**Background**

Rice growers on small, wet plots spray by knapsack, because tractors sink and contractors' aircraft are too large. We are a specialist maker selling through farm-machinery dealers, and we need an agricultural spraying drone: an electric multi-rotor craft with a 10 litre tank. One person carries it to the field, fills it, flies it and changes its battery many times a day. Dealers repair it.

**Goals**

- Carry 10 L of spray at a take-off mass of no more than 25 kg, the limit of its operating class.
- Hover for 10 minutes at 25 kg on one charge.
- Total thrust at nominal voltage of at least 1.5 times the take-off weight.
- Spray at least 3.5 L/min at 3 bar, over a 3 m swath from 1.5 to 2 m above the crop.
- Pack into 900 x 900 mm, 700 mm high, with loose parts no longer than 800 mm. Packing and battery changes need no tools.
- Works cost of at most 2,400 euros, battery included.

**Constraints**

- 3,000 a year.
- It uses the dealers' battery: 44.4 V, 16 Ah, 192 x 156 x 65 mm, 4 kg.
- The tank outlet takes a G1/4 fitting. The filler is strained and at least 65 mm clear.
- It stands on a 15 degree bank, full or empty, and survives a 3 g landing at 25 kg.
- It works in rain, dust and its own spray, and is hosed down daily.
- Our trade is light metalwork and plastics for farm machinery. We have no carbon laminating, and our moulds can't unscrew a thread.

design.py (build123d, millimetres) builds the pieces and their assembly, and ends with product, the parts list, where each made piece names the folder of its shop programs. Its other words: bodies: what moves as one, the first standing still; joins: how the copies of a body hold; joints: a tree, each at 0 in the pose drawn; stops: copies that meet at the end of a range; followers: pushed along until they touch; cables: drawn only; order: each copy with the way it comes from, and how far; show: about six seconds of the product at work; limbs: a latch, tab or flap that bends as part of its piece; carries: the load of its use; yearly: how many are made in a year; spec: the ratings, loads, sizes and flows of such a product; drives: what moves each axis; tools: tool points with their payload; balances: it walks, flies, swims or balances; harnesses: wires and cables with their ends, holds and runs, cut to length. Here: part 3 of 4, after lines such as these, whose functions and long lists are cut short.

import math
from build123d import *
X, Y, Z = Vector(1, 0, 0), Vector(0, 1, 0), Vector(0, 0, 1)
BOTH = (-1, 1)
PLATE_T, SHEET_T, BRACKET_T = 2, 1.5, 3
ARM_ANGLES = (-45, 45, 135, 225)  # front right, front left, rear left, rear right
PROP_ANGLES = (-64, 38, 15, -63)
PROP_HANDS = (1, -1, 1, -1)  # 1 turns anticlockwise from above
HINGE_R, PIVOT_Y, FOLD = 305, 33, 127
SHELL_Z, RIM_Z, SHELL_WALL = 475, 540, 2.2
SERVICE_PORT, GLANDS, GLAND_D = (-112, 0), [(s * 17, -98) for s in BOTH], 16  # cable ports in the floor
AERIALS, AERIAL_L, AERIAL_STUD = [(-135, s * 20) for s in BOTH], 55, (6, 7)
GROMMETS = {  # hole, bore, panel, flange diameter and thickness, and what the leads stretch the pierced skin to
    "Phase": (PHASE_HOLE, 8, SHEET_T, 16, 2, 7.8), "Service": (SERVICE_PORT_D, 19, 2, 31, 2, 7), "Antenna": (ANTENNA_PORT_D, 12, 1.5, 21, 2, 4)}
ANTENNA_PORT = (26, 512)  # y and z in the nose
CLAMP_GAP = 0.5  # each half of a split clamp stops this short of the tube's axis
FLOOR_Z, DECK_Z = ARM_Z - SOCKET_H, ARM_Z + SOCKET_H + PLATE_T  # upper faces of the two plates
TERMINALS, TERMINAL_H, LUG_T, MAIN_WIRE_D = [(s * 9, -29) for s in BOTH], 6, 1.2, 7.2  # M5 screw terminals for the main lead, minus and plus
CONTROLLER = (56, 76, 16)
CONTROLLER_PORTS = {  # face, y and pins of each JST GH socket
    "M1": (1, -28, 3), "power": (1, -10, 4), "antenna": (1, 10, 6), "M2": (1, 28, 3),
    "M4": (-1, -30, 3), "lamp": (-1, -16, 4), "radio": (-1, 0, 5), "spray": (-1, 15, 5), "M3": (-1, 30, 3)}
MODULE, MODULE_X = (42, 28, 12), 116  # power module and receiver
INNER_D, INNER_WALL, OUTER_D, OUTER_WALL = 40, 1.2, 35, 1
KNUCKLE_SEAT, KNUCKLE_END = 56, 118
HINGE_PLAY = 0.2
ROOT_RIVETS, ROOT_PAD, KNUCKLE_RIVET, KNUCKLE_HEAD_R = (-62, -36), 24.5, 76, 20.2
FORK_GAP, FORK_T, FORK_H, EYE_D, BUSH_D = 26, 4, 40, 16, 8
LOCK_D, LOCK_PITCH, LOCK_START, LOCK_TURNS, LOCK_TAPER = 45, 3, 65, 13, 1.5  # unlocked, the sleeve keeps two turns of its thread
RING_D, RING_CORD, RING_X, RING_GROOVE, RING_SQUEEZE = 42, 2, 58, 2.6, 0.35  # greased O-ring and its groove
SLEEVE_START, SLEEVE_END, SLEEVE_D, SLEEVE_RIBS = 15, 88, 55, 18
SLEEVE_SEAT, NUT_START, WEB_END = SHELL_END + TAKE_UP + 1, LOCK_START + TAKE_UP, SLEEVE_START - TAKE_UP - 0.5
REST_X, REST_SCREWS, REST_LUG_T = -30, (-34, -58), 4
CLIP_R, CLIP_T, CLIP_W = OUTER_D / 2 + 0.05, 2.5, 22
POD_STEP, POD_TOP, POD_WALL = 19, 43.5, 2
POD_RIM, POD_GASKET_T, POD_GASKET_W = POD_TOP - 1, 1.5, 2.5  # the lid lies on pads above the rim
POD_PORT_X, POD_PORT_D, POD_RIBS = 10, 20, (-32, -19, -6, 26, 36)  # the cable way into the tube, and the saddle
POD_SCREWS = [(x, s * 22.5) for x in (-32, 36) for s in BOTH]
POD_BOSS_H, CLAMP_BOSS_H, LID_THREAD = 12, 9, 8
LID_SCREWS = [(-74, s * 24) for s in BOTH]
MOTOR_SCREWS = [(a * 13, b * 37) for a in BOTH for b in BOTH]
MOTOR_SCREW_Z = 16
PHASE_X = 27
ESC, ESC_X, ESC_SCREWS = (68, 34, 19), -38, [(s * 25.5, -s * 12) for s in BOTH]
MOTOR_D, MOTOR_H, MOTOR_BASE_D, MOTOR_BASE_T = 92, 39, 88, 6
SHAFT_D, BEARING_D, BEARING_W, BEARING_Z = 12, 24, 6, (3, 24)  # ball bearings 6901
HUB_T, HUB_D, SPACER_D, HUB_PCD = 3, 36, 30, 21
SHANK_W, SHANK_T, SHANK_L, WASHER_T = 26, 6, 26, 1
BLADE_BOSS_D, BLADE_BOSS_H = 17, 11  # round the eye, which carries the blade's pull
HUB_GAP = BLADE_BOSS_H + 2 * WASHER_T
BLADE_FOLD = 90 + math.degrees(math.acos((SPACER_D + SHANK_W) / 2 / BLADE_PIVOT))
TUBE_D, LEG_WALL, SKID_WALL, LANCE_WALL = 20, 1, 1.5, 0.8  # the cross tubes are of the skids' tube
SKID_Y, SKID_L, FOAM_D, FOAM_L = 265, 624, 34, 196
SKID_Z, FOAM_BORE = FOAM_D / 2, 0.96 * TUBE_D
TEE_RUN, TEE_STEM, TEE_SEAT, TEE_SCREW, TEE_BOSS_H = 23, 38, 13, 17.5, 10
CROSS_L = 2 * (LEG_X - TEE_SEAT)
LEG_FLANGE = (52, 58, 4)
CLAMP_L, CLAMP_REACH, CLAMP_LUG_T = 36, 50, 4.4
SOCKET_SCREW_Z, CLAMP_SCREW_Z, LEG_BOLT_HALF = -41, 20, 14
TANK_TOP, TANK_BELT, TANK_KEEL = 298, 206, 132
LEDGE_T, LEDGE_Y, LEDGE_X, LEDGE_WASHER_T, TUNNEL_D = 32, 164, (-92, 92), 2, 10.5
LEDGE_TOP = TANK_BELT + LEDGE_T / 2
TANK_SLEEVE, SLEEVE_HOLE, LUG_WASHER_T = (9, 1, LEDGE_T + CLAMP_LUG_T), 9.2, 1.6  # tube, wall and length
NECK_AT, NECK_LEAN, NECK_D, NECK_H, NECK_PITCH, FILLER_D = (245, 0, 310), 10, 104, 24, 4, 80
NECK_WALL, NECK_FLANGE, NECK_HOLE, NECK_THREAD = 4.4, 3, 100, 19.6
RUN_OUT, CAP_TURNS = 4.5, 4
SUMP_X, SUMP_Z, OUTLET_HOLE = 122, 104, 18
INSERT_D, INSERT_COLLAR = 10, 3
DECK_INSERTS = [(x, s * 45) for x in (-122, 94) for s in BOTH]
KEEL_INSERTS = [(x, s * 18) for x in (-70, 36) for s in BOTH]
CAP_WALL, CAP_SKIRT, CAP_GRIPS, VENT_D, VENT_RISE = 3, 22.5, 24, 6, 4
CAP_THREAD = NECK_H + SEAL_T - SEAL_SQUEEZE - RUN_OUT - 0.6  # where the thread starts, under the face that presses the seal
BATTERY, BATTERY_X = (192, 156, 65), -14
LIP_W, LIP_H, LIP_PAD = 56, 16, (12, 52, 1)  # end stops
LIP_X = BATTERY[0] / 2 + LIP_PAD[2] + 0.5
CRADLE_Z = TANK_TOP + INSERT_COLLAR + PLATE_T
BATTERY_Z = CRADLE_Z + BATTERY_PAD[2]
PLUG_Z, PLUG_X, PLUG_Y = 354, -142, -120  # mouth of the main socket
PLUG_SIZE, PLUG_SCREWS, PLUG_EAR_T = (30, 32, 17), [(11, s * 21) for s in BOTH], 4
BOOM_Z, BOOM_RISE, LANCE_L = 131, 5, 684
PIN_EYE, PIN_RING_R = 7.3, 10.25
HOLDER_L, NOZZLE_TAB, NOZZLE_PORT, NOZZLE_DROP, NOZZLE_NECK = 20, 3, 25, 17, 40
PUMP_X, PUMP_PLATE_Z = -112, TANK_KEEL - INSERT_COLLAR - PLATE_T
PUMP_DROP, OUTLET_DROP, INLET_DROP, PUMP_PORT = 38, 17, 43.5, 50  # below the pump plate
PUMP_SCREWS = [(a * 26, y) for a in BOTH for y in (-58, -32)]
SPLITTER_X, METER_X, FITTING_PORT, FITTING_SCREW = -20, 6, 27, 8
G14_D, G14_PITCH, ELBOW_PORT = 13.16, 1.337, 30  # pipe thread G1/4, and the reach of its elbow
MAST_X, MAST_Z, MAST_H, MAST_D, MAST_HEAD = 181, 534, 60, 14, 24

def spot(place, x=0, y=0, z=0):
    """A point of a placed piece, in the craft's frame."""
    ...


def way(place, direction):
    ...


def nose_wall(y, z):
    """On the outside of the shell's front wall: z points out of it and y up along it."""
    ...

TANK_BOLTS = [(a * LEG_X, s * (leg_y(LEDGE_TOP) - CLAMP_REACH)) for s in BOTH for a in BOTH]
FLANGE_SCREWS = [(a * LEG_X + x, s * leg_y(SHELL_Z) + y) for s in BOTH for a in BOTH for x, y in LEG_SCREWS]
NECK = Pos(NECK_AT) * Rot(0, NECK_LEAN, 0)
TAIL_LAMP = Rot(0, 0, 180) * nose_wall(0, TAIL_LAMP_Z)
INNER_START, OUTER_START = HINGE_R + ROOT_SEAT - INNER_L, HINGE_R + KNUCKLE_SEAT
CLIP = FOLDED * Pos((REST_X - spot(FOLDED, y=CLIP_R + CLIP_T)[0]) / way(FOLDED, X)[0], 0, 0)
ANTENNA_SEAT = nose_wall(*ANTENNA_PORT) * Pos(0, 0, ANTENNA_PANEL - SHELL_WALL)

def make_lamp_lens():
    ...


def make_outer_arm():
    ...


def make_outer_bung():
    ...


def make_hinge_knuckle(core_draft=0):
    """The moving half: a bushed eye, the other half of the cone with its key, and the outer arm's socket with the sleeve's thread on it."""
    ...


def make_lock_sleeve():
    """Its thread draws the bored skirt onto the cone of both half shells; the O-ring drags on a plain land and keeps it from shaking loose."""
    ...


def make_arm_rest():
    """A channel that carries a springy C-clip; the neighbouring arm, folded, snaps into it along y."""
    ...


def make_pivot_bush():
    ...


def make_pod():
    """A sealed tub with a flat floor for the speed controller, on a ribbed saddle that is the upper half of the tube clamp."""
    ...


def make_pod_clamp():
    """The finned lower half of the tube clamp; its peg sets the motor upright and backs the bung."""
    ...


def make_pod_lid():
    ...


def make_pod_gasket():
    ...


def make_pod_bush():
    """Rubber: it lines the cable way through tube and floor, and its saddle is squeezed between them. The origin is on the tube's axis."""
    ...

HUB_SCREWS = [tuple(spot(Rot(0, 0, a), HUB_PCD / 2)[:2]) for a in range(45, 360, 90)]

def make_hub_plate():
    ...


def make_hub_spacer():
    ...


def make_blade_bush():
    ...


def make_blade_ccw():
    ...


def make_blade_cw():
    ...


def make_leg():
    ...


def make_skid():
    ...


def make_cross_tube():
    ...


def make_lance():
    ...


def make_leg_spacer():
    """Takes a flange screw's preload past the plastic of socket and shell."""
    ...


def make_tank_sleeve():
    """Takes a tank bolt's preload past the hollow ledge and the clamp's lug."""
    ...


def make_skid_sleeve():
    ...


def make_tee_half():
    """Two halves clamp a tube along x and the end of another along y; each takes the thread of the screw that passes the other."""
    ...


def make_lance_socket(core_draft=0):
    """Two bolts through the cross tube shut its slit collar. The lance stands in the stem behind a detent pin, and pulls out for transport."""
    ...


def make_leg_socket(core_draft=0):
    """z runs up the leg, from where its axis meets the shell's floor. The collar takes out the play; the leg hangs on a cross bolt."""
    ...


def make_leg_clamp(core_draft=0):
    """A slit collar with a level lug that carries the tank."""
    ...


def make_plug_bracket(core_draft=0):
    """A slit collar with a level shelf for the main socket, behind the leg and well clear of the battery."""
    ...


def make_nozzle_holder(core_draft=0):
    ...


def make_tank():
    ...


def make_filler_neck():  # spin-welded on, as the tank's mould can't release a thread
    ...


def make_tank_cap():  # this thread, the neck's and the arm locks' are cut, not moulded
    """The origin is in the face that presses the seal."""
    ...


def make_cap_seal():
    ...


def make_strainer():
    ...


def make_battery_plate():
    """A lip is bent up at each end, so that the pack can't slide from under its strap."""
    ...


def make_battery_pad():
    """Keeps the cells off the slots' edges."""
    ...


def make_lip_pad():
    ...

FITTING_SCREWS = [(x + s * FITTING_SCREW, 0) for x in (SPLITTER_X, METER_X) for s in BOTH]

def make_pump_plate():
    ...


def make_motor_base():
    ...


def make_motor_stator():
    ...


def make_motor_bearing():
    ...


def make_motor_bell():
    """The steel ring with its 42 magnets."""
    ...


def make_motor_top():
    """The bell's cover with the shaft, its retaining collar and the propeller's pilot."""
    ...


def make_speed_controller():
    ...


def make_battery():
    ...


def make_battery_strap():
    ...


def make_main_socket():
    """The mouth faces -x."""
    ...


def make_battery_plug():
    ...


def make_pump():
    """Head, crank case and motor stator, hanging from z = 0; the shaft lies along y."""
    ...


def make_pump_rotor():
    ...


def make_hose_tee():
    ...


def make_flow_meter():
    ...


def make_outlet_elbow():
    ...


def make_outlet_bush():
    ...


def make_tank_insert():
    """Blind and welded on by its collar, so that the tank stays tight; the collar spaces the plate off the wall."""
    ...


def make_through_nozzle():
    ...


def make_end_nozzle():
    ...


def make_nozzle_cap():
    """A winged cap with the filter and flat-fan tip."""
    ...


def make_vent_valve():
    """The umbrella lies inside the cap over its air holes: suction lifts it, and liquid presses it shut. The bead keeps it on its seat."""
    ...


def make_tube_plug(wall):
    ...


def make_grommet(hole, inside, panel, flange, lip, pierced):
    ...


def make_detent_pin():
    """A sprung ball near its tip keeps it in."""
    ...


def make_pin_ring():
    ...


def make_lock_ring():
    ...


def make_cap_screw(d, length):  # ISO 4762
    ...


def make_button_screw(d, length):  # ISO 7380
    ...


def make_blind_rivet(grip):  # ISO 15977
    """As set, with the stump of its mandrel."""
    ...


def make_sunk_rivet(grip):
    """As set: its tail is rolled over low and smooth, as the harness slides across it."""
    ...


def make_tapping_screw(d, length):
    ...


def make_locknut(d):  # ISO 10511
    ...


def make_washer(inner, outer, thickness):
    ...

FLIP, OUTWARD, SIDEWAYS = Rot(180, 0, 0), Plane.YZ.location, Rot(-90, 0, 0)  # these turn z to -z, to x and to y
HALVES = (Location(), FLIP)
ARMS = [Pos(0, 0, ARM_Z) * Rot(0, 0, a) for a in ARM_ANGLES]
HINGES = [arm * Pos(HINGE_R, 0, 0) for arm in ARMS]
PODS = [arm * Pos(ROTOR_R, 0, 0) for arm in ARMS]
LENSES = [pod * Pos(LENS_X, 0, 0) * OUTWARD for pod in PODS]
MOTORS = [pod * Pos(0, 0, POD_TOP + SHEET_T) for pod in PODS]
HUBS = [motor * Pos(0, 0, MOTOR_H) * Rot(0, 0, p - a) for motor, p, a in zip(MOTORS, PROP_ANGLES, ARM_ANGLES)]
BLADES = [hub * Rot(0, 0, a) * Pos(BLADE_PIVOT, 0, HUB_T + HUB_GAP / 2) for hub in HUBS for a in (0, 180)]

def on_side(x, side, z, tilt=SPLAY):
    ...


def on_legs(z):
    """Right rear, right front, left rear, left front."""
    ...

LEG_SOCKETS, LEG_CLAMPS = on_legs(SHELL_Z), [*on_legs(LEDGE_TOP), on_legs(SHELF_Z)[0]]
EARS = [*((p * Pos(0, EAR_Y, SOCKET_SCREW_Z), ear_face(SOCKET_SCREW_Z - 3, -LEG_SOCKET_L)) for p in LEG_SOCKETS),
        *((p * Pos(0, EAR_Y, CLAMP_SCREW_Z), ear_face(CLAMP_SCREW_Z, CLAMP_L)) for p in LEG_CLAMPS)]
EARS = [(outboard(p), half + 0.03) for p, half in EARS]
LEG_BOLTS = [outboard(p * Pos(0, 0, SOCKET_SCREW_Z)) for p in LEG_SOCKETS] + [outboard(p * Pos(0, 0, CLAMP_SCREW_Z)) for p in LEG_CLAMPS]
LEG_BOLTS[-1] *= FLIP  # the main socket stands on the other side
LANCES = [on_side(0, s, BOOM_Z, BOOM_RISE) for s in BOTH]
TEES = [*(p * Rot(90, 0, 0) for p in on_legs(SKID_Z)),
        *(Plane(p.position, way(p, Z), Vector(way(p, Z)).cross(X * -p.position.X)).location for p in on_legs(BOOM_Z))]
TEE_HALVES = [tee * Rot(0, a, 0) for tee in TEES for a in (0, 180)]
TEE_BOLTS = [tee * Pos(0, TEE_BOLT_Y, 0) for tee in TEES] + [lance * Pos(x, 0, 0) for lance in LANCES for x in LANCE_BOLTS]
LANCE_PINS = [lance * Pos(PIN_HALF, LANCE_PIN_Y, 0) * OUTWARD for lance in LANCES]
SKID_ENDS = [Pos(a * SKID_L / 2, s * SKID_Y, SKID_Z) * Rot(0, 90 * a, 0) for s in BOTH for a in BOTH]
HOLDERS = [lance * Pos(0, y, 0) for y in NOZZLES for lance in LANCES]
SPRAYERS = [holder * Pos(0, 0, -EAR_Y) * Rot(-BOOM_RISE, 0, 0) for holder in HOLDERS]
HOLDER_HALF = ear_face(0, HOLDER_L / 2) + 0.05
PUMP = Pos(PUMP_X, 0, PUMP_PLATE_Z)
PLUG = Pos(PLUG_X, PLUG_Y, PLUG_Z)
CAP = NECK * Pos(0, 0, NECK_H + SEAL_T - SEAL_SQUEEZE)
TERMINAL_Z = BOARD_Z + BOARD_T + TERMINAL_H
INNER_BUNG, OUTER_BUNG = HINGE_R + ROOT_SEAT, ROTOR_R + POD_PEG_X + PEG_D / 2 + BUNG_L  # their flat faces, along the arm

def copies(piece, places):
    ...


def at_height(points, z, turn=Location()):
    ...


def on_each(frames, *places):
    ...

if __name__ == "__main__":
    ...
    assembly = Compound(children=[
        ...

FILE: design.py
        *copies(make_blind_rivet(ROOT_PAD - INNER_D / 2 + INNER_WALL), on_each(HINGES, *(half * Pos(x, 0, ROOT_PAD) for half in HALVES for x in ROOT_RIVETS))),  # Root rivet
        *copies(make_arm_rest(), on_each(HINGES, CLIP)),  # Arm rest
        *copies(make_tapping_screw(3.5, 16), on_each(HINGES, *(Pos(REST_X, y, REST_LUG_T) for y in REST_SCREWS))),  # Rest screw
        *copies(make_cap_screw(5, 50), on_each(HINGES, Pos(0, PIVOT_Y, FORK_H / 2))),  # Pivot bolt
        *copies(make_locknut(5), on_each(HINGES, Pos(0, PIVOT_Y, -FORK_H / 2) * FLIP)),  # Pivot nut
        *copies(make_hinge_knuckle(), HINGES),  # Hinge knuckle
        *copies(make_pivot_bush(), on_each(HINGES, Pos(0, PIVOT_Y, (HINGE_PLAY - FORK_GAP) / 2))),  # Pivot bush
        *copies(make_lock_ring(), on_each(HINGES, Pos(RING_X + RING_GROOVE / 2, 0, 0) * OUTWARD)),  # Lock O-ring
        *copies(make_lock_sleeve(), on_each(HINGES, OUTWARD)),  # Lock sleeve
        *copies(make_outer_arm(), on_each(ARMS, Pos(OUTER_START, 0, 0) * OUTWARD)),  # Outer arm
        *copies(make_outer_bung(), on_each(ARMS, Pos(OUTER_BUNG, 0, 0) * OUTWARD * FLIP)),  # Outer bung
        *copies(make_sunk_rivet(KNUCKLE_HEAD_R - OUTER_D / 2 + OUTER_WALL), on_each(HINGES, *(half * Pos(KNUCKLE_RIVET, 0, KNUCKLE_HEAD_R) for half in HALVES))),  # Knuckle rivet

        *copies(make_pod(), PODS),  # Pod
        *copies(make_pod_clamp(), PODS),  # Pod clamp
        *copies(make_pod_bush(), on_each(PODS, Pos(POD_PORT_X, 0, 0))),  # Pod bush
        *copies(make_cap_screw(4, 20), on_each(PODS, *at_height(POD_SCREWS, -CLAMP_BOSS_H, FLIP))),  # Pod screw
        *copies(make_lamp_lens(), LENSES[:2]),  # Front lens
        *copies(make_lamp_lens(), LENSES[2:]),  # Rear lens
        *copies(make_speed_controller(), on_each(PODS, Pos(ESC_X, 0, POD_STEP + POD_WALL))),  # Speed controller
        *copies(make_button_screw(3, 8), on_each(PODS, *(Pos(ESC_X + x, y, POD_STEP) * FLIP for x, y in ESC_SCREWS))),  # Controller screw
        *copies(make_pod_gasket(), on_each(PODS, Pos(0, 0, POD_TOP - POD_GASKET_T))),  # Pod gasket
        *copies(make_grommet(*GROMMETS["Phase"]), on_each(MOTORS, Pos(PHASE_X, 0, 0))),  # Phase grommet
        *copies(make_pod_lid(), on_each(PODS, Pos(0, 0, POD_TOP))),  # Pod lid
        *copies(make_button_screw(3, 8), on_each(MOTORS, *at_height(LID_SCREWS, 0))),  # Lid screw
        *copies(make_cap_screw(4, 35), on_each(PODS, *at_height(MOTOR_SCREWS, MOTOR_SCREW_Z, FLIP))),  # Motor screw
        *copies(make_motor_base(), MOTORS),  # Motor base
        *copies(make_motor_stator(), MOTORS),  # Motor stator
        *copies(make_motor_bearing(), on_each(MOTORS, *(Pos(0, 0, z) for z in BEARING_Z))),  # Motor bearing
        *copies(make_motor_bell(), MOTORS),  # Motor bell
        *copies(make_motor_top(), on_each(HUBS, Pos(0, 0, -MOTOR_H))),  # Motor top

        *copies(make_hub_plate(), on_each(HUBS, Location(), Pos(0, 0, HUB_T + HUB_GAP))),  # Hub plate
        *copies(make_hub_spacer(), on_each(HUBS, Pos(0, 0, HUB_T))),  # Hub spacer
        *copies(make_cap_screw(3, 25), on_each(HUBS, *at_height(HUB_SCREWS, 2 * HUB_T + HUB_GAP))),  # Hub screw
        *copies(make_blade_ccw(), [p for k, p in enumerate(BLADES) if PROP_HANDS[k // 2] > 0]),  # Blade CCW
        *copies(make_blade_cw(), [p for k, p in enumerate(BLADES) if PROP_HANDS[k // 2] < 0]),  # Blade CW
        *copies(make_blade_bush(), on_each(BLADES, Pos(0, 0, -HUB_T - HUB_GAP / 2))),  # Blade bush
        *copies(make_washer(8.4, 16, WASHER_T), on_each(BLADES, *(half * Pos(0, 0, BLADE_BOSS_H / 2) for half in HALVES))),  # Friction washer
        *copies(make_washer(5.3, 10, WASHER_T), on_each(BLADES, *(half * Pos(0, 0, HUB_T + HUB_GAP / 2) for half in HALVES))),  # Blade washer
        *copies(make_button_screw(5, 30), on_each(BLADES, FLIP * Pos(0, 0, HUB_T + HUB_GAP / 2 + WASHER_T))),  # Blade bolt
        *copies(make_locknut(5), on_each(BLADES, Pos(0, 0, HUB_T + HUB_GAP / 2 + WASHER_T))),  # Blade nut

        *copies(make_leg_socket(), LEG_SOCKETS),  # Leg socket
        *copies(make_leg_spacer(), at_height(FLANGE_SCREWS, SHELL_Z - LEG_FLANGE[2])),  # Leg spacer
        *copies(make_washer(4.3, 12, WASHER_T), at_height(FLANGE_SCREWS, SHELL_Z - LEG_FLANGE[2], FLIP)),  # Flange washer
        *copies(make_cap_screw(4, 22), at_height(FLANGE_SCREWS, SHELL_Z - LEG_FLANGE[2] - WASHER_T, FLIP)),  # Flange screw
        *copies(make_leg(), on_each(on_legs(SKID_Z), Pos(0, 0, TEE_SEAT))),  # Leg
        *copies(make_cap_screw(3, 35), on_each(LEG_BOLTS, Pos(0, 0, LEG_BOLT_HALF + 0.03))),  # Leg bolt
        *copies(make_locknut(3), on_each(LEG_BOLTS, FLIP * Pos(0, 0, LEG_BOLT_HALF + 0.03))),  # Leg nut
        *copies(make_leg_clamp(), LEG_CLAMPS[:4]),  # Leg clamp
        *copies(make_cap_screw(3, 16), [p * Pos(0, 0, half) for p, half in EARS]),  # Collar screw
        *copies(make_locknut(3), [p * FLIP * Pos(0, 0, half) for p, half in EARS]),  # Collar nut
        *copies(make_tee_half(), TEE_HALVES),  # Tee half
        *copies(make_tapping_screw(3.5, 19), on_each(TEE_HALVES, Pos(TEE_SCREW, TEE_SCREW, TEE_BOSS_H))),  # Tee screw
        *copies(make_cap_screw(3, 35), on_each(TEE_BOLTS, Pos(0, 0, LEG_BOLT_HALF))),  # Tee bolt
        *copies(make_locknut(3), on_each(TEE_BOLTS, FLIP * Pos(0, 0, LEG_BOLT_HALF))),  # Tee nut
        *copies(make_lance_socket(), LANCES),  # Lance socket
        *copies(make_detent_pin(), LANCE_PINS),  # Lance pin
        *copies(make_pin_ring(), on_each(LANCE_PINS, Pos(0, -PIN_RING_R, PIN_EYE))),  # Pin ring
        *copies(make_skid(), [on_side(0, s, SKID_Z) * Pos(-SKID_L / 2, 0, 0) * OUTWARD for s in BOTH]),  # Skid
        *copies(make_skid_sleeve(), on_each(SKID_ENDS, FLIP)),  # Skid sleeve
        *copies(make_cross_tube(), [on_side(0, s, BOOM_Z) * Pos(-CROSS_L / 2, 0, 0) * OUTWARD for s in BOTH]),  # Cross tube
        *copies(make_lance(), on_each(LANCES, Pos(0, TEE_SEAT, 0) * SIDEWAYS)),  # Lance
        *copies(make_tube_plug(SKID_WALL), SKID_ENDS),  # Tube plug
        *copies(make_tube_plug(LANCE_WALL), on_each(LANCES, Pos(0, TEE_SEAT + LANCE_L, 0) * SIDEWAYS)),  # Lance plug
        *copies(make_nozzle_holder(), on_each(HOLDERS, SIDEWAYS)),  # Nozzle holder
        *copies(make_through_nozzle(), SPRAYERS[:2]),  # Through nozzle
        *copies(make_end_nozzle(), SPRAYERS[2:]),  # End nozzle
        *copies(make_nozzle_cap(), on_each(SPRAYERS, Pos(0, 0, -NOZZLE_NECK))),  # Nozzle cap
        *copies(make_cap_screw(3, 20), on_each(SPRAYERS, Pos(HOLDER_HALF + NOZZLE_TAB, 0, 0) * OUTWARD)),  # Nozzle screw
        *copies(make_locknut(3), on_each(SPRAYERS, Pos(-HOLDER_HALF, 0, 0) * OUTWARD * FLIP)),  # Nozzle nut

        Location() * make_tank(),  # Tank-1
        *copies(make_cap_screw(6, 50), at_height(TANK_BOLTS, LEDGE_TOP - LEDGE_T - LEDGE_WASHER_T, FLIP)),  # Tank bolt
        *copies(make_washer(6.6, 22, LEDGE_WASHER_T), at_height(TANK_BOLTS, LEDGE_TOP - LEDGE_T, FLIP)),  # Tank washer
        *copies(make_tank_sleeve(), at_height(TANK_BOLTS, LEDGE_TOP - LEDGE_T)),  # Tank sleeve
        *copies(make_washer(6.4, 18, LUG_WASHER_T), at_height(TANK_BOLTS, LEDGE_TOP + CLAMP_LUG_T)),  # Lug washer
        *copies(make_locknut(6), at_height(TANK_BOLTS, LEDGE_TOP + CLAMP_LUG_T + LUG_WASHER_T)),  # Tank nut
        *copies(make_tank_insert(), at_height(DECK_INSERTS, TANK_TOP + INSERT_COLLAR) + at_height(KEEL_INSERTS, TANK_KEEL - INSERT_COLLAR, FLIP)),  # Tank insert
        *copies(make_button_screw(4, 10), at_height(DECK_INSERTS, CRADLE_Z) + at_height(KEEL_INSERTS, PUMP_PLATE_Z, FLIP)),  # Insert screw
        NECK * make_filler_neck(),  # Filler neck-1
        NECK * Pos(0, 0, NECK_H) * make_strainer(),  # Strainer-1
        NECK * Pos(0, 0, NECK_H) * make_cap_seal(),  # Cap seal-1
        CAP * make_tank_cap(),  # Tank cap-1
        CAP * Pos(0, 0, VENT_RISE) * make_vent_valve(),  # Vent valve-1
        Pos(SUMP_X, 0, SUMP_Z - INSERT_COLLAR) * make_outlet_bush(),  # Outlet bush-1
        Pos(SUMP_X, 0, SUMP_Z - INSERT_COLLAR) * make_outlet_elbow(),  # Outlet elbow-1
        Pos(0, 0, PUMP_PLATE_Z) * make_pump_plate(),  # Pump plate-1
        PUMP * make_pump(),  # Pump-1
        PUMP * make_pump_rotor(),  # Pump rotor-1
        *copies(make_button_screw(4, 10), on_each([PUMP], *at_height(PUMP_SCREWS, PLATE_T))),  # Pump screw
        Pos(SPLITTER_X, 0, PUMP_PLATE_Z) * make_hose_tee(),  # Hose tee-1
        Pos(METER_X, 0, PUMP_PLATE_Z) * make_flow_meter(),  # Flow meter-1
        *copies(make_button_screw(3, 8), at_height(FITTING_SCREWS, PUMP_PLATE_Z + PLATE_T)),  # Fitting screw

        Pos(0, 0, CRADLE_Z - PLATE_T) * make_battery_plate(),  # Battery plate-1
        Pos(BATTERY_X, 0, CRADLE_Z) * make_battery_pad(),  # Battery pad-1

        *copies(make_lip_pad(), [Pos(BATTERY_X + s * LIP_X, 0, CRADLE_Z + LIP_H - LIP_PAD[0] / 2) * Rot(0, -90 * s, 0) for s in BOTH]),  # Lip pad
        Pos(BATTERY_X, 0, BATTERY_Z) * make_battery(),  # Battery-1
        Pos(BATTERY_X, 0, BATTERY_Z) * make_battery_strap(),  # Battery strap-1
        LEG_CLAMPS[4] * make_plug_bracket(),  # Plug bracket-1
        PLUG * make_main_socket(),  # Main socket-1
        *copies(make_cap_screw(3, 16), on_each([PLUG], *at_height(PLUG_SCREWS, PLUG_EAR_T))),  # Socket screw
        *copies(make_locknut(3), on_each([PLUG], *at_height(PLUG_SCREWS, -CLAMP_LUG_T, FLIP))),  # Socket nut
        PLUG * make_battery_plug(),  # Battery plug-1
    ])


# ---------------------------------------------------------------- pieces

def made(material, finish, *names, **more):
    return {name: {"folder": name.lower().replace(" ", "_"), "material": material, "finish": finish, **more} for name in names}


def standard(kind, *names):
    return {name: {"bought": kind, "finish": "stainless steel"} for name in names}


def unit(kind, material, finish, grams, **more):
    return {"bought": kind, "material": material, "finish": finish, "grams": grams, **more}


def thread(male, d, pitch, start, end):
    return {"male": male, "d": d, "pitch": pitch, "from": list(start), "to": list(end)}


def tapped(d, points, z0, z1):
    return [thread(False, d, {3: 0.5, 4: 0.7}[d], (x, y, z0), (x, y, z1)) for x, y in points]


ALUMINIUM, NYLON, BLACK, ANODISED = "aluminium 6061-T6", "PA6-GF30", "black plastic", "black anodised"
MOTOR = "brushless outrunner motor 8120, 100 KV, 50 V 3100 W, two 6901 bearings"
PUMP_UNIT = "brushless diaphragm pump with motor and controller, 5 L/min, 3.5 bar, 50 V 60 W, FKM valves"
DETENT_PIN = "detent pin 5 x 30 with ring, stainless"
NOZZLE_THREAD = [thread(True, 18, 1.5, (0, 0, -NOZZLE_NECK), (0, 0, -NOZZLE_NECK - 8))]

PIECES = {
    **made(ALUMINIUM, ANODISED, "Bottom plate", "Top plate", "Tray", "Pump plate", "Inner arm", "Outer arm", "Leg", "Skid", "Cross tube", "Lance", "Hub spacer"),
    **made(ALUMINIUM, ANODISED, "Mast", threads=tapped(4, [(0, 0)], 0, 10)),
    **made(ALUMINIUM, "aluminium", "Hub plate", "Leg spacer", "Tank sleeve"),
    **made("aluminium 5052-H32", ANODISED, "Mast bracket", "Battery plate"),
    **made("aluminium 5052-H32", "aluminium", "Pod lid"),
    **made("aluminium A380", "#b9b7b0 paint", "Pod", threads=tapped(4, POD_SCREWS, CLAMP_GAP, POD_BOSS_H) + tapped(3, LID_SCREWS, POD_TOP, POD_TOP - LID_THREAD)),
    **made("aluminium A380", "#b9b7b0 paint", "Pod clamp"),
    **made("brass C360", "brass", "Pivot bush", "Blade bush"),
    **made("ASA", "#d8334a plastic", "Canopy"),
    **made("ASA", "#34373d plastic", "Lower shell"),
    **made(NYLON, BLACK, "Socket half", "Hinge root", "Arm rest", "Tee half", "Leg socket", "Leg clamp", "Plug bracket", "Lance socket", "Nozzle holder"),
    **made(NYLON, BLACK, "Hinge knuckle", threads=[thread(True, LOCK_D, LOCK_PITCH, (LOCK_START, 0, 0), (KNUCKLE_END - LOCK_PITCH / 2, 0, 0))]),
    **made(NYLON, BLACK, "Lock sleeve", threads=[thread(False, LOCK_D, LOCK_PITCH, (0, 0, NUT_START), (0, 0, SLEEVE_END))]),
    **made(NYLON, "#3c4046 plastic", "Blade CCW", "Blade CW"),
    **made("PC", "#2fe06a plastic", "Front lens", folder="lamp_lens"),
    **made("PC", "#f0683a plastic", "Rear lens", folder="lamp_lens"),
    **made("PC", "clear", "Tail lens"),
    **made("HDPE", "#dcc87e plastic", "Tank"),
    **made("HDPE", "#dcc87e plastic", "Filler neck", threads=[thread(True, NECK_D, NECK_PITCH, (0, 0, RUN_OUT), (0, 0, NECK_THREAD))]),
    **made("PP", BLACK, "Tank cap", threads=[thread(False, NECK_D, NECK_PITCH, (0, 0, -CAP_THREAD), (0, 0, -RUN_OUT))]),
    **made("PP", BLACK, "Strainer"),
    **made("rubber FKM", "black rubber", "Cap seal"),
    **made("rubber EPDM", "black rubber", "Root collar", "Battery pad", "Lip pad", "Inner bung", "Outer bung", "Pod bush"),
    **made("foam", "black foam", "Skid sleeve", "Canopy gasket", "Pod gasket"),  # closed-cell EPDM
    **made("FR4", "green", "Power board", "Lamp board", "Status board"),
    **standard("ISO4762 M3x8", "Canopy screw", "Tray screw"),
    **standard("ISO4762 M3x16", "Collar screw", "Socket screw", "Shell screw"),
    **standard("ISO4762 M3x20", "Nozzle screw"),
    **standard("ISO4762 M3x25", "Hub screw"),
    **standard("ISO4762 M3x35", "Leg bolt", "Tee bolt"),
    **standard("ISO4762 M4x10", "Mast screw"),
    **standard("ISO4762 M4x20", "Pod screw"),
    **standard("ISO4762 M4x22", "Flange screw"),
    **standard("ISO4762 M4x35", "Motor screw"),
    **standard("ISO4762 M4x60", "Frame bolt"),
    **standard("ISO4762 M5x50", "Pivot bolt"),
    **standard("ISO4762 M6x50", "Tank bolt"),
    **standard("ISO7380 M3x8", "Board screw", "Lid screw", "Fitting screw", "Controller screw"),
    **standard("ISO7380 M3x12", "Bracket screw"),
    **standard("ISO7380 M4x10", "Insert screw", "Pump screw"),
    **standard("ISO7380 M5x6", "Terminal screw"),
    **standard("ISO7380 M5x30", "Blade bolt"),
    **standard("ISO7089 M5", "Blade washer"),
    **standard("ISO2338 2x6", "Mast dowel"),
    **standard("ISO4035 M6", "Aerial nut"),
    **standard("TAPPING 3.5x16", "Rest screw"),
    **standard("TAPPING 3.5x19", "Tee screw"),
    **standard("ISO10511 M3", "Bracket nut", "Collar nut", "Leg nut", "Nozzle nut", "Tee nut", "Socket nut"),
    **standard("ISO7040 M5", "Pivot nut", "Blade nut"),
    **standard("ISO7040 M6", "Tank nut"),
    **standard("CLINCH M3", "Top plate nut", "Shell nut"),
    **standard("CLINCH M4", "Bottom plate nut", "Frame nut"),
    **standard("STANDOFF M3x10", "Board standoff"),
    "Lock O-ring": {"bought": f"ORING {RING_D}x{RING_CORD}"},
    "Sealing washer": {"bought": "NYLON M3"},
    "Root rivet": unit("blind rivet 4 x 10, dome, aluminium, grip 5 to 6.5", "aluminium AlMg3.5", "aluminium", 0.8, set=True),
    "Knuckle rivet": unit("semi-tubular rivet 4 x 6, countersunk, aluminium", "aluminium AlMg3.5", "aluminium", 0.3, set=True),
    **{name: unit("large washer ISO7093 M3, 9 x 0.8, stainless", "stainless steel", "stainless steel", 0.4) for name in ("Bracket washer", "Shell washer")},
    "Flange washer": unit("large washer ISO7093 M4, 12 x 1, stainless", "stainless steel", "stainless steel", 0.8),
    "Lug washer": unit("large washer ISO7093 M6, 18 x 1.6, stainless", "stainless steel", "stainless steel", 2.8),
    "Tank washer": unit("large washer ISO7094 M6, 22 x 2, stainless", "stainless steel", "stainless steel", 5.5),
    "Friction washer": unit("plastic washer M8, 8.4 x 16 x 1, thin, nylon", "PA6", "white plastic", 0.2),
    **{f"{name} grommet": unit(f"rubber grommet, blind, for a {d} mm hole, {d} x {inside}, {panel} mm panel", "rubber EPDM", "black rubber", round(d * d / 190, 1), flexible=True)
       for name, (d, inside, panel, *_) in GROMMETS.items()},
    "Tube plug": unit(f"ribbed rubber end plug for tube dia. 20 x {SKID_WALL}", "rubber EPDM", "black rubber", 2),
    "Lance plug": unit(f"ribbed rubber end plug for tube dia. 20 x {LANCE_WALL}", "rubber EPDM", "black rubber", 2),
    "Lance pin": unit(DETENT_PIN, "stainless steel", "stainless steel", 7),
    "Pin ring": unit(DETENT_PIN, "stainless steel", "stainless steel", 0.9),
    "Main gland": unit("cable gland M16 x 1.5 for one 7 mm wire, nylon, IP68", "PA6", BLACK, 6.4, threads=[thread(True, GLAND_D, 1.5, (0, 0, 0), (0, 0, -7))]),
    "Gland nut": unit("cable gland locknut M16 x 1.5, nylon", "PA6", BLACK, 1.3, threads=[thread(False, GLAND_D, 1.5, (0, 0, 0), (0, 0, 5))]),
    "Aerial": unit("2.4 GHz whip aerial with M6 stud and coaxial lead", "TPU", BLACK, 6, threads=[thread(True, AERIAL_STUD[0], 1, (0, 0, 0), (0, 0, AERIAL_STUD[1]))]),
    "Motor base": unit(MOTOR, "aluminium", ANODISED, 70, threads=tapped(4, MOTOR_SCREWS, 0, MOTOR_BASE_T)),
    "Motor stator": unit(MOTOR, "copper on silicon steel", "copper", 245),
    "Motor bearing": unit(MOTOR, "stainless steel", "steel", 11),
    "Motor bell": unit(MOTOR, "steel and magnets", ANODISED, 135),
    "Motor top": unit(MOTOR, "aluminium and steel", "aluminium", 58, threads=tapped(3, HUB_SCREWS, MOTOR_H, MOTOR_H - 7.5)),
    "Speed controller": unit("potted FOC speed controller, 12 cells, 80 A, with bullet sockets, 5 V lamp output and a tapped aluminium base", "aluminium", ANODISED, 60,
                             threads=tapped(3, ESC_SCREWS, 0, 7)),
    "Flight controller": unit("agricultural flight controller with gyros and barometer, 5 V 3 W", "aluminium", "grey anodised", 90),
    "Power module": unit("power module 12 to 60 V in, 5 V 3 A out, with voltage sensing", "aluminium", ANODISED, 35),
    "Receiver": unit("2.4 GHz radio receiver with telemetry, S.Bus and serial port, two U.FL sockets, 5 V 0.5 W", "ABS", BLACK, 15),
    "Antenna": unit("satellite antenna with receiver and compass, 5 V 0.5 W", "ASA", "white plastic", 45),
    "Battery": unit("lithium-polymer battery pack 12S 44.4 V 16 Ah 20C with protection and thermistor", "pouch cells", "#c4c6cc plastic", 4000),
    "Battery strap": unit("hook-and-loop battery strap 30 x 550 with buckle", "webbing", "black fabric", 20, flexible=True),
    "Main socket": unit("QS8-S anti-spark socket with mounting ears, 500 V 110 A, 300 A peak", "PA6", "#f0a028 plastic", 24),
    "Battery plug": unit("QS8-S anti-spark plug, 500 V 110 A, 300 A peak", "PA6", "#f0a028 plastic", 24),
    "Main terminal": unit("solder-in screw terminal M5 for circuit boards, tinned brass, 175 A", "brass", "steel", 4, threads=[thread(False, 5, 0.8, (0, 0, TERMINAL_H), (0, 0, 0))]),
    "Pump": unit(PUMP_UNIT, "PP", BLACK, 270, threads=tapped(4, PUMP_SCREWS, 0, -10)),
    "Pump rotor": unit(PUMP_UNIT, "steel and magnets", ANODISED, 110),
    "Flow meter": unit("turbine flow meter 0.2 to 6 L/min, 5 V, push-in 12 mm", "POM", BLACK, 45, threads=tapped(3, [(s * FITTING_SCREW, 0) for s in BOTH], 0, -8)),
    "Hose tee": unit("push-in reducing tee 12 to 8 mm with foot, 10 bar", "PBT", BLACK, 20, threads=tapped(3, [(s * FITTING_SCREW, 0) for s in BOTH], 0, -8)),
    "Outlet elbow": unit("swivel elbow G1/4 with FKM O-ring, push-in for 12 mm hose, 10 bar", "PBT", BLACK, 26, threads=[thread(True, G14_D, G14_PITCH, (0, 0, 0), (0, 0, 7))]),
    "Outlet bush": unit("spin-weld tank boss G1/4", "HDPE", "white plastic", 2, threads=[thread(False, G14_D, G14_PITCH, (0, 0, 0), (0, 0, 8))]),
    "Tank insert": unit("blind spin-weld tank boss with a stainless M4 insert", "HDPE", "white plastic", 2, threads=tapped(4, [(0, 0)], 0, -9.5)),
    "Vent valve": unit("push-in umbrella vent valve for a 6 mm hole", "rubber FKM", "black rubber", 1),
    "Through nozzle": unit("nozzle body with anti-drip valve, two push-in ports 8 mm", "POM", BLACK, 30, threads=NOZZLE_THREAD),
    "End nozzle": unit("nozzle body with anti-drip valve, one push-in port 8 mm", "POM", BLACK, 28, threads=NOZZLE_THREAD),
    "Nozzle cap": unit("nozzle cap with filter and flat-fan tip 110-025, 1 L/min at 3 bar", "POM", "#1f7a55 plastic", 9, threads=[thread(False, 18, 1.5, (0, 0, 0), (0, 0, -8))]),
}


# ---------------------------------------------------------------- bodies and joints

FOUR = (1, 2, 3, 4)


def some(name, count, group=1):
    """The names of the group-th set of so many copies."""
    return [f"{name}-{(group - 1) * count + k + 1}" for k in range(count)]


def blade_name(i, k):
    return some("Blade CCW" if PROP_HANDS[i - 1] > 0 else "Blade CW", 2, (i + 1) // 2)[k]


def lens_name(i):
    return f"Front lens-{i}" if i < 3 else f"Rear lens-{i - 2}"


def nozzle_name(i):
    return f"Through nozzle-{i}" if i < 3 else f"End nozzle-{i - 2}"


def stowed(i):
    """A propeller turned across its arm, with both blades folded back along it."""
    across_arm = (ARM_ANGLES[i - 1] - PROP_ANGLES[i - 1] + 270) % 360 - 180
    return {f"rotor {i}": across_arm, f"blade {i}a": 86, f"blade {i}b": -86}


TEE_TUBES = [*((f"Skid-{(i + 1) // 2}", f"Leg-{i}") for i in FOUR), *((f"Leg-{i}", f"Cross tube-{(i + 1) // 2}") for i in FOUR)]
UNLOCKED = 360 * LOCK_TURNS
JAW_ROOT = (17, 8)  # y and z in the clip

BODIES = {"frame": [], "pump rotor": ["Pump rotor-1"], "cap": ["Tank cap-1", "Vent valve-1", "Cap seal-1"]}
JOINTS = [{"name": "pump", "type": "hinge", "on": "frame", "moves": "pump rotor", "at": spot(PUMP, 0, -54, -PUMP_DROP), "axis": list(Y)},
          {"name": "cap", "type": "screw", "on": "frame", "moves": "cap", "at": spot(NECK, z=NECK_H / 2), "axis": way(NECK, Z), "pitch": NECK_PITCH, "range": [0, 360 * CAP_TURNS],
           "comes_out": True, "holds_by": ["Cap seal-1", "Filler neck-1"]}]
DRIVES = [{"joint": "pump", "by": ["Pump-1", "Pump rotor-1"], "rated": 0.15, "peak": 0.3, "speed": 18000}]
STOPS, LIMBS, FOLLOWERS = [], [], []
# The frame bolts also clamp each pair of socket halves on its inner arm; screws without a locknut go into metal threads with threadlocker
JOINS = [*([nut, "Top plate-1", "press"] for nut in some("Top plate nut", 10)),
         *([nut, "Bottom plate-1", "press"] for nut in some("Bottom plate nut", 16) + some("Shell nut", 4) + some("Frame nut", 16) + some("Board standoff", 4)),
         *([insert, "Tank-1", "weld"] for insert in some("Tank insert", 8)),
         *([half, held, "clamp"] for k, pair in enumerate(TEE_TUBES) for half in some("Tee half", 2, k + 1) for held in pair),
         *(join for i in (1, 2) for join in ([f"Lance plug-{i}", f"Lance-{i}", "press"], [f"Lance socket-{i}", f"Cross tube-{i}", "clamp"],
                                             [f"Lance pin-{i}", f"Lance socket-{i}", "snap"])),
         *([dowel, "Mast-1", "press"] for dowel in some("Mast dowel", 3)), *([terminal, "Power board-1", "solder"] for terminal in some("Main terminal", 2)),
         ["Flight controller-1", "Tray-1", "glue"], ["Power module-1", "Top plate-1", "glue"], ["Receiver-1", "Top plate-1", "glue"], ["Antenna-1", "Mast-1", "glue"],  # foam tape
         ["Canopy gasket-1", "Canopy-1", "glue"], *([mat, "Battery plate-1", "glue"] for mat in ("Battery pad-1", *some("Lip pad", 2))),  # self-adhesive
         ["Tail lens-1", "Lower shell-1", "glue"], ["Status board-1", "Tail lens-1", "glue"], ["Plug bracket-1", "Leg-1", "clamp"],
         ["Outlet bush-1", "Tank-1", "weld"], ["Filler neck-1", "Tank-1", "weld"],
         ["Cap seal-1", "Tank cap-1", "press"], ["Vent valve-1", "Tank cap-1", "snap"],
         ["Battery plug-1", "Main socket-1", "press"],  # its sprung contacts hold it, and a hand pulls it out
         ["Battery strap-1", "Battery-1", "tie"], ["Battery strap-1", "Battery plate-1", "tie"]]  # drawn through its buckle and shut by hook and loop
for i, hinge, hub in zip(FOUR, HINGES, HUBS):
    arm, rotor, neighbour = f"arm {i}", f"rotor {i}", i % 4 + 1
    BODIES[arm] = [*(f"{name}-{i}" for name in ("Hinge knuckle", "Pivot bush", "Lock O-ring", "Outer arm", "Pod", "Pod clamp", "Pod lid", "Speed controller", "Lamp board",
                                                "Motor base", "Motor stator", "Outer bung", "Pod bush", "Pod gasket", "Phase grommet")),
                   *(copy for name in ("Knuckle rivet", "Lid screw", "Controller screw", "Motor bearing") for copy in some(name, 2, i)),
                   lens_name(i), *some("Pod screw", 4, i), *some("Motor screw", 4, i)]
    BODIES[f"sleeve {i}"] = [f"Lock sleeve-{i}"]
    BODIES[rotor] = [f"Motor bell-{i}", f"Motor top-{i}", f"Hub spacer-{i}", *some("Hub screw", 4, i), *some("Friction washer", 4, i), *some("Blade washer", 4, i),
                     *(copy for name in ("Hub plate", "Blade bush", "Blade bolt", "Blade nut") for copy in some(name, 2, i))]
    JOINTS += [{"name": f"fold {i}", "type": "hinge", "on": "frame", "moves": arm, "at": spot(hinge, y=PIVOT_Y), "axis": list(Z), "range": [0, FOLD],
                "after": {f"lock {i}": UNLOCKED, **stowed(i), **stowed(neighbour)}, "holds_by": [f"Arm rest-{neighbour}", f"Outer arm-{i}"]},
               {"name": f"lock {i}", "type": "screw", "on": arm, "moves": f"sleeve {i}", "at": spot(hinge, (NUT_START + SLEEVE_END) / 2), "axis": way(hinge, X), "pitch": LOCK_PITCH,
                "range": [0, UNLOCKED], "holds_by": [f"Lock O-ring-{i}", f"Lock sleeve-{i}"]},
               {"name": rotor, "type": "hinge", "on": arm, "moves": rotor, "at": spot(hub, z=BEARING_Z[1] - MOTOR_H), "axis": list(Z)}]
    DRIVES.append({"joint": rotor, "by": [f"Motor stator-{i}", f"Motor bell-{i}"], "rated": 2.8, "peak": 6, "speed": 25200})
    STOPS += [{"joint": f"fold {i}", "at": 0, "between": [f"Hinge knuckle-{i}", f"Hinge root-{i}"]},
              {"joint": f"fold {i}", "at": FOLD, "between": [f"Outer arm-{i}", f"Arm rest-{neighbour}"]}]
    for s, jaw in zip(BOTH, (f"lower jaw {i}", f"upper jaw {i}")):
        z0, z1 = sorted((s * JAW_ROOT[1], s * OUTER_D))
        LIMBS.append({"name": jaw, "of": f"Arm rest-{neighbour}", "box": [[-CLIP_W, -OUTER_D, z0], [CLIP_W, CLIP_R + CLIP_T, z1]],
                      "at": spot(HINGES[neighbour - 1] * CLIP, 0, JAW_ROOT[0], s * JAW_ROOT[1]), "axis": way(HINGES[neighbour - 1] * CLIP, X * -s), "range": [0, 4.4]})
        FOLLOWERS.append({"joint": jaw, "between": [jaw, f"Outer arm-{i}"], "toward": -1})
    for k, letter in enumerate("ab"):
        blade = f"blade {i}{letter}"
        BODIES[blade] = [blade_name(i, k)]
        JOINTS.append({"name": blade, "type": "hinge", "on": rotor, "moves": blade, "at": spot(BLADES[2 * i - 2 + k]), "axis": list(Z), "range": [-BLADE_FOLD, BLADE_FOLD],
                       "holds_by": [some("Friction washer", 4, i)[2 * k], blade_name(i, k)]})
        STOPS += [{"joint": blade, "at": s * BLADE_FOLD, "between": [blade_name(i, k), f"Hub spacer-{i}"]} for s in BOTH]
    JOINS += [[f"Pivot bush-{i}", f"Hinge knuckle-{i}", "press"],
              *([f"{half}-{i}", f"Outer arm-{i}", "clamp"] for half in ("Pod", "Pod clamp")),
              [f"Hinge root-{i}", f"Inner arm-{i}", "glue"], [f"Hinge knuckle-{i}", f"Outer arm-{i}", "glue"],  # structural acrylic; the rivets clock and back it up
              [f"Inner bung-{i}", f"Inner arm-{i}", "press"], [f"Outer bung-{i}", f"Outer arm-{i}", "press"], [f"Pod gasket-{i}", f"Pod lid-{i}", "glue"],
              [f"Lamp board-{i}", lens_name(i), "glue"], [lens_name(i), f"Outer arm-{i}", "glue"],
              [f"Leg socket-{i}", f"Leg-{i}", "clamp"], [f"Leg clamp-{i}", f"Leg-{i}", "clamp"], [f"Nozzle holder-{i}", f"Lance-{2 - i % 2}", "clamp"],
              [f"Skid sleeve-{i}", f"Skid-{(i + 1) // 2}", "press"], [f"Tube plug-{i}", f"Skid-{(i + 1) // 2}", "press"]]


# ---------------------------------------------------------------- order of assembly

def put(names, side=None, travel=40):
    return {"put": [names] if isinstance(names, str) else names, **({} if side is None else {"from": list(side), "travel": travel})}


def aside(name, steps, side, travel):
    return [{"group": name, "steps": steps}, put("@" + name, side, travel)]


def bolt_steps(name, places, k):
    return [put(f"{name} bolt-{k}", way(places[k - 1], Z), 37), put(f"{name} nut-{k}", way(places[k - 1], -Z), 9)]


def tee_steps(k):
    (upper, lower), out, back = some("Tee half", 2, k), way(TEES[k - 1], Z), way(TEES[k - 1], -Z)
    return [put(lower, back, 20), put(upper, out, 20), *(put(screw, side, 22) for screw, side in zip(some("Tee screw", 2, k), (out, back))),
            *bolt_steps("Tee", TEE_BOLTS, k)]


def collar_steps(k):
    return [*bolt_steps("Leg", LEG_BOLTS, k), put(f"Collar screw-{k}", way(EARS[k - 1][0], Z), 18), put(f"Collar nut-{k}", way(EARS[k - 1][0], -Z), 9)]


ORDER = [put("Bottom plate-1"), put(some("Bottom plate nut", 16) + some("Shell nut", 4), Z, 10), put(some("Frame nut", 16) + some("Board standoff", 4), -Z, 15),
         *aside("power board", [put("Power board-1"), put(some("Main terminal", 2), Z, 10)], Z, 40), put(some("Board screw", 4), Z, 15), put(some("Socket half", 8)[1::2], Z)]
for i, arm in zip(FOUR, ARMS):
    ORDER += [put(f"Inner arm-{i}", Z), put(f"Root collar-{i}", way(arm, X), 120)]
ORDER += [put(some("Socket half", 8)[::2], Z), *aside("deck", [put("Top plate-1"), put(some("Top plate nut", 10), -Z, 10)], Z, 30),
          put(some("Frame bolt", 16), Z, 70),
          *aside("shell", [put("Lower shell-1"), put(["Service grommet-1", *some("Main gland", 2), *some("Aerial", 2)], -Z, 10),
                           put(some("Gland nut", 2) + some("Aerial nut", 2), Z, 10), put("Antenna grommet-1", way(ANTENNA_SEAT, Z), 10), put("Mast bracket-1", X, 20),
                           *(put(some(name, 2), way(nose_wall(0, 0), -Z), 14) for name in ("Bracket washer", "Bracket screw")), put(some("Bracket nut", 2), way(nose_wall(0, 0), Z), 10),
                           *aside("mast", [put("Mast-1"), put("Mast dowel-1", -Z, 8), put(some("Mast dowel", 3)[1:], Z, 8)], Z, 20), put("Mast screw-1", -Z, 14)], -Z, 90)]
for i in FOUR:
    ORDER += [put(f"Shell washer-{i}", -Z, 8), put(f"Shell screw-{i}", -Z, 18)]
for i, leg in zip(FOUR, LEG_SOCKETS):
    down = way(leg, -Z)
    ORDER += [put(f"Leg socket-{i}", -Z, 20), put(some("Leg spacer", 4, i), -Z, 18), *(put(washer, -Z, 8) for washer in some("Flange washer", 4, i)),
              put(some("Flange screw", 4, i), -Z, 24), put(f"Leg-{i}", down, 45), *collar_steps(i)]
    if i == 1:
        ORDER += [*aside("main socket", [put("Plug bracket-1"), put("Main socket-1", Z, 20), put(some("Socket screw", 2), Z, 18), put(some("Socket nut", 2), -Z, 10)], down, 400),
                  *collar_steps(9), put(some("Terminal screw", 2), Z, 12)]
    ORDER += [put(f"Leg clamp-{i}", down, 260), *collar_steps(4 + i)]
for i, s in zip((1, 2), BOTH):
    ORDER += aside(f"cross tube {i}", [put(f"Cross tube-{i}"), put(f"Lance socket-{i}", X, 80), *bolt_steps("Tee", TEE_BOLTS, 7 + 2 * i),
                                       *bolt_steps("Tee", TEE_BOLTS, 8 + 2 * i)], Y * s, 30)
ORDER += [put(some("Skid", 2), -Z, 20), *(step for k in range(1, 9) for step in tee_steps(k))]
for i, end in zip(FOUR, SKID_ENDS):
    ORDER += [put(f"Skid sleeve-{i}", way(end, Z), 200), put(f"Tube plug-{i}", way(end, Z), 15)]
ORDER += [*aside("tank", [put("Tank-1"), put(some("Tank insert", 4), Z, 15), put(some("Tank insert", 4, 2), -Z, 15), put("Outlet bush-1", -Z, 10), put("Outlet elbow-1", -Z, 10),
                          put("Filler neck-1", way(NECK, Z), 10), put("Battery plate-1", Z), put([*some("Insert screw", 4), "Battery pad-1"], Z, 15),
                          put("Lip pad-1", X, 10), put("Lip pad-2", -X, 10)], X, 420),
          put(some("Tank sleeve", 4), -Z), put(some("Tank washer", 4), -Z, 12), put(some("Tank bolt", 4), -Z, 52), put(some("Lug washer", 4), Z, 14), put(some("Tank nut", 4), Z, 14),
          {"group": "pump", "steps": [put("Pump plate-1"), put(["Pump-1", "Pump rotor-1"], -Z, 20), put("Hose tee-1", X, 24), put("Flow meter-1", X, 24),  # each onto its hose
                                      put(some("Pump screw", 4) + some("Fitting screw", 4), Z, 15)]},
          {"put": ["@pump"], "path": [[-24, 0, 0], [0, 0, -30]]}, put(some("Insert screw", 4, 2), -Z, 12)]
for i, lance in zip((1, 2), LANCES):
    ORDER += [put(f"Lance-{i}", way(lance, Y), 55), put([f"Lance pin-{i}", f"Pin ring-{i}"], way(lance, X))]
for i, holder in zip(FOUR, HOLDERS):
    ORDER += [put(f"Nozzle holder-{i}", way(holder, Y), 540), put(nozzle_name(i), -Z, 20), put(f"Nozzle screw-{i}", way(holder, X), 22), put(f"Nozzle nut-{i}", way(holder, -X), 10),
              put(f"Nozzle cap-{i}", -Z, 12)]
ORDER += [put(f"Lance plug-{i}", way(lance, Y), 15) for i, lance in zip((1, 2), LANCES)]
for i, arm in zip(FOUR, ARMS):
    out, root_rivets, knuckle_rivets = way(arm, X), some("Root rivet", 4, i), some("Knuckle rivet", 2, i)
    ORDER += [put(f"Inner bung-{i}", out, 12), put(f"Hinge root-{i}", out, 60), put(root_rivets[:2], Z, 12), put(root_rivets[2:], -Z, 12),
              put(f"Arm rest-{i}", -Z, 30), put(some("Rest screw", 2, i), Z, 20),
              *aside(f"outer arm {i}", [put(f"Hinge knuckle-{i}"), put(f"Pivot bush-{i}", -Z, 30), put(f"Outer arm-{i}", out, 65), put(knuckle_rivets[0], Z, 10),
                                        put(knuckle_rivets[1], -Z, 10), put(f"Lock O-ring-{i}", out, 390), put(f"Outer bung-{i}", out, 75)], out, 70),
              put(f"Pivot bolt-{i}", Z, 55), put(f"Pivot nut-{i}", -Z, 15), put(f"Lock sleeve-{i}", out, 430), put(f"Pod bush-{i}", Z, 15),  # cone and O-ring get silicone grease
              *aside(f"pod {i}", [put(f"Pod-{i}"), put(f"Speed controller-{i}", Z, 30), put(some("Controller screw", 2, i), -Z, 28)], Z, 30),
              put(f"Pod clamp-{i}", -Z, 30), put(some("Pod screw", 4, i), -Z, 25),
              *aside(f"lamp {i}", [put(lens_name(i)), put(f"Lamp board-{i}", way(arm, -X), 15)], out, 20),
              *aside(f"lid {i}", [put(f"Pod lid-{i}"), put(f"Phase grommet-{i}", Z, 10), put(f"Pod gasket-{i}", -Z, 10)], Z, 20),
              put([*(f"Motor {part}-{i}" for part in ("base", "stator", "bell", "top")), *some("Motor bearing", 2, i)], Z, 20),  # with the lid held up, its leads are plugged, and sealed in the grommet with neutral-cure silicone
              put(some("Motor screw", 4, i), -Z), put(some("Lid screw", 2, i), Z, 12)]
ORDER += [*aside("tail lamp", [put("Tail lens-1"), put("Status board-1", way(TAIL_LAMP, -Z), 15)], way(TAIL_LAMP, Z), 20),
          put("Tray-1", Z, 20), put(some("Tray screw", 4), Z, 12), put(["Flight controller-1", "Power module-1", "Receiver-1"], Z, 20), put("Antenna-1", Z, 20),
          {"group": "canopy", "steps": [put("Canopy-1"), put("Canopy gasket-1", -Z, 10)]}, {"put": ["@canopy"], "path": [[0, 0, 26], [-360, 0, 0]]},
          put(some("Sealing washer", 6), Z, 25), put(some("Canopy screw", 6), Z, 25),
          put("Strainer-1", way(NECK, Z), 55), *aside("cap", [put("Tank cap-1"), put("Vent valve-1", way(NECK, -Z), 10), put("Cap seal-1", way(NECK, -Z), 25)], way(NECK, Z), 30)]
for i in FOUR:
    (lower, upper), washers, plain = some("Hub plate", 2, i), some("Friction washer", 4, i), some("Blade washer", 4, i)
    ORDER += [*aside(f"propeller {i}", [put(lower), put([*some("Blade bush", 2, i), f"Hub spacer-{i}"], Z, 25), put(washers[1::2], Z, 25),
                                        put([blade_name(i, 0), blade_name(i, 1)], Z, 25), put(washers[::2], Z, 25), put(upper, Z, 25), put(plain[1::2], -Z, 10),
                                        put(some("Blade bolt", 2, i), -Z, 32), put(plain[::2], Z, 12), put(some("Blade nut", 2, i), Z, 12)], Z, 25),
              put(some("Hub screw", 4, i), Z, 30)]
ORDER += [{"put": ["Battery-1"], "path": [[0, 0, LIP_H + 1], [-320, 0, 0]]}, {"put": ["Battery strap-1"], "in_place": "threaded"}, put("Battery plug-1", -X, 15)]

# ---------------------------------------------------------------- wiring and hoses

# Supply rails
#   VBAT     44.4 V   battery > QS8 plug > power board J1, J8 > J2 to J5  71 A in hover at 25 kg, 17.3 A an arm; 260 A and 65 A for seconds
#   VPUMP    44.4 V   power board J7, fuse 4 A                            1.4 A
#   VMODULE  44.4 V   power board J6, fuse 2 A                            0.3 A
#   +5V      5 V      power module > flight controller                    0.9 A; each speed controller feeds its own lamp
# Drives and sensors
#   rotors 1 to 4   speed controller in the pod, without encoder or brake   harnesses Arm (controller ports M1 to M4) and Phases
#   pump            its own controller                                      harness Spray (port spray)
#   flow meter      pulse input of the flight controller                    harness Spray
#   antenna, compass, status lamp, battery voltage                          harnesses Antenna, Tail lamp, Controller supply
#   receiver, which also sends voltage, flow and position to the pilot      harnesses Receiver and Aerial
# There is no contactor: a stick command stops the motors, and pulling the battery plug isolates the craft.
# VBAT has only the pack's own protection, as a fuse that blew in flight would drop the craft.

MAIN_AMPS, ARM_AMPS, PHASE_AMPS = 71, 17.3, 19
PORT_Z, MODULE_Z, MODULE_FACE = DECK_Z + SHEET_T + CONTROLLER[2] / 2, DECK_Z + MODULE[2] / 2, MODULE_X - MODULE[0] / 2
ESC_FACE, LEAD_Z = ESC_X + ESC[0] / 2, POD_STEP + POD_WALL + 6.5


def end(on, by, at, out, **more):
    return {"on": on, "by": by, "at": list(at), "out": list(out), **more}


def port(name, **more):
    face, y, pins = CONTROLLER_PORTS[name]
    return end("Flight controller-1", f"JST GH {pins}", (face * CONTROLLER[0] / 2, y, PORT_Z), X * face, row=list(Y), after="Flight controller-1", keyed="by its label", **more)


def outlet(ref, **more):
    return {"board": "Power board-1", "ref": ref, **more}


def tie(on, place, at, along):
    return {"tie": on, "at": spot(place, *at), "along": way(place, along)}


def lead(name, after, a, b, run, wires, holds=None):
    """Wires from pin to like pin: each is a net, a size with its colour, and its amps."""
    return {"name": name, "after": after, "ends": {"a": a, "b": b}, "holds": holds or {}, "runs": [["a", *run, "b"]],
            "wires": [[net, f"a.{pin}", f"b.{pin}", size, amps] for pin, (net, size, amps) in enumerate(wires, 1)]}


def hose(name, after, d, a, b, run, holds=None):  # lengths are from collar to collar; each end goes about 20 further into its fitting
    return {"name": name, "after": after, "ends": {"a": end(a[0], "fitting", *a[1:]), "b": end(b[0], "fitting", *b[1:])}, "holds": holds or {},
            "runs": [["a", *run, "b"]], "cables": [{"kind": {12: "PU hose 12x8 black", 8: "PU hose 8x5.5 white"}[d], "d": d, "from": "a", "to": "b"}]}


MAIN_WIRES = [("VBAT", "AWG6 silicone red", MAIN_AMPS), ("GND", "AWG6 silicone black", MAIN_AMPS)]
POLES = ("minus", "plus")
LAMP_WIRES = [("+5V", "AWG28 silicone red", 0.07), ("GND", "AWG28 silicone black", 0.07)]
INLET_Z, OUTLET_Z, PLUG_AXIS_Z = PUMP_PLATE_Z - INLET_DROP, PUMP_PLATE_Z - OUTLET_DROP, PLUG_Z + PLUG_SIZE[2] / 2

HARNESSES = [
    lead("Battery lead", "Battery plug-1", end("Battery-1", "lead", (BATTERY_X - BATTERY[0] / 2, -50, 345), -X, row=list(Y), pitch=9),
         end("Battery plug-1", "solder", (PLUG_X - PLUG_SIZE[0], PLUG_Y, PLUG_AXIS_Z), -X, row=list(-Y), pitch=14), [165, [-160, -56, 348], [-199, -92, 356]], MAIN_WIRES),
    {"name": "Main lead", "after": "Collar nut-9",  # soldered to its socket on the bench; the lugs are crimped on once it is through the glands
     "ends": {"socket": end("Main socket-1", "solder", (PLUG_X + PLUG_SIZE[0], PLUG_Y, PLUG_AXIS_Z), X, row=list(-Y), pitch=14),
              **{pole: end(terminal, "ring M5", (*at, TERMINAL_Z), -Y, row=list(Z), fitted_in_place=True)
                 for pole, terminal, at in zip(POLES, some("Main terminal", 2), TERMINALS)}},
     "holds": {"leg": tie("Leg-1", on_legs(402)[0], (0, -16.2, 0), Z),
               **{f"{pole} gland": {"by": gland, "at": [*at, SHELL_Z - 16], "along": list(Z)} for pole, gland, at in zip(POLES, some("Main gland", 2), GLANDS)}},
     "runs": [["socket", 65, "leg"], *(["leg", length, f"{pole} gland", 88, pole] for pole, length in zip(POLES, (88, 120)))],
     "wires": [[net, f"socket.{pin}", f"{pole}.1", size, amps] for pin, pole, (net, size, amps) in zip((1, 2), POLES[::-1], MAIN_WIRES)]},
    lead("Module supply", "Power module-1", outlet("J6"), end("Power module-1", "lead", (MODULE_FACE, 2, MODULE_Z), -X, row=list(Y)),
         [85, [82, 0, 508], [72, 2, 538]], [("GND", "AWG22 silicone black", 0.3), ("VMODULE", "AWG22 silicone red", 0.3)]),
    lead("Controller supply", "Power module-1", port("power"), end("Power module-1", "lead", (MODULE_FACE, -8, MODULE_Z), -X, row=list(Y)), [70, [62, -12, 558]],
         [("+5V", "AWG26 silicone red", 0.9), ("VSENSE", "AWG26 silicone yellow", 0.01), ("SENSE GND", "AWG26 silicone brown", 0.01), ("GND", "AWG26 silicone black", 0.9)]),
    lead("Receiver", "Receiver-1", port("radio"), end("Receiver-1", "lead", (-MODULE_FACE, 0, MODULE_Z), X, row=list(Y)), [70, [-62, 0, 558]],
         [("+5V", "AWG26 silicone red", 0.1), ("SBUS", "AWG26 silicone white", 0.01), ("LINK TX", "AWG26 silicone yellow", 0.01),
          ("LINK RX", "AWG26 silicone green", 0.01), ("GND", "AWG26 silicone black", 0.1)]),
    *({"name": f"Aerial {k}", "after": "Receiver-1",
       "ends": {"whip": end(f"Aerial-{k}", "lead", (x, y, SHELL_Z + AERIAL_STUD[1]), Z),
                "receiver": end("Receiver-1", "U.FL", (-MODULE_FACE - 6, y / 2, DECK_Z + MODULE[2]), Z, exit=list(X), keyed="by its side")},
       "runs": [["whip", 140, [x + 8, y, 505], [-74, y, 536], [-76, 0.6 * y, 556], "receiver"]],
       "cables": [{"kind": "coax 1.13", "d": 1.13, "from": "whip", "to": "receiver"}]} for k, (x, y) in enumerate(AERIALS, 1)),
    lead("Tail lamp", "@tail lamp", {"board": "Status board-1", "ref": "J1", "out": way(TAIL_LAMP, -Z)}, port("lamp"), [145, [-110, -12, 528], [-66, -16, 540]],
         [*((colour.upper(), f"AWG28 silicone {colour}", 0.02) for colour in ("red", "green", "blue")), ("GND", "AWG28 silicone black", 0.06)]),
    {"name": "Antenna", "after": "Antenna-1",
     "ends": {"head": end("Antenna-1", "lead", (MAST_X, 16, MAST_Z + MAST_H), -Z), "controller": port("antenna", fitted_in_place=True)},
     "holds": {"mast": tie("Mast-1", Pos(MAST_X, 0, MAST_Z), (0, MAST_D / 2 + 1.8, 28), Z)},
     "runs": [["head", 35, "mast", 225, [188, 21, 532], spot(nose_wall(*ANTENNA_PORT), z=6), spot(nose_wall(*ANTENNA_PORT), z=-14), [92, 20, 522], [62, 14, 544], "controller"]],
     "cables": [{"kind": "6x0.05 cable, twisted pairs", "d": 3.4, "from": "head", "to": "controller",
                 "cores": [[net, str(pin), str(pin), colour, amps] for pin, (net, colour, amps) in enumerate(
                     [("+5V", "red", 0.1), ("TX", "white", 0.01), ("RX", "green", 0.01), ("SCL", "yellow", 0.01), ("SDA", "blue", 0.01), ("GND", "black", 0.1)], 1)]}]},
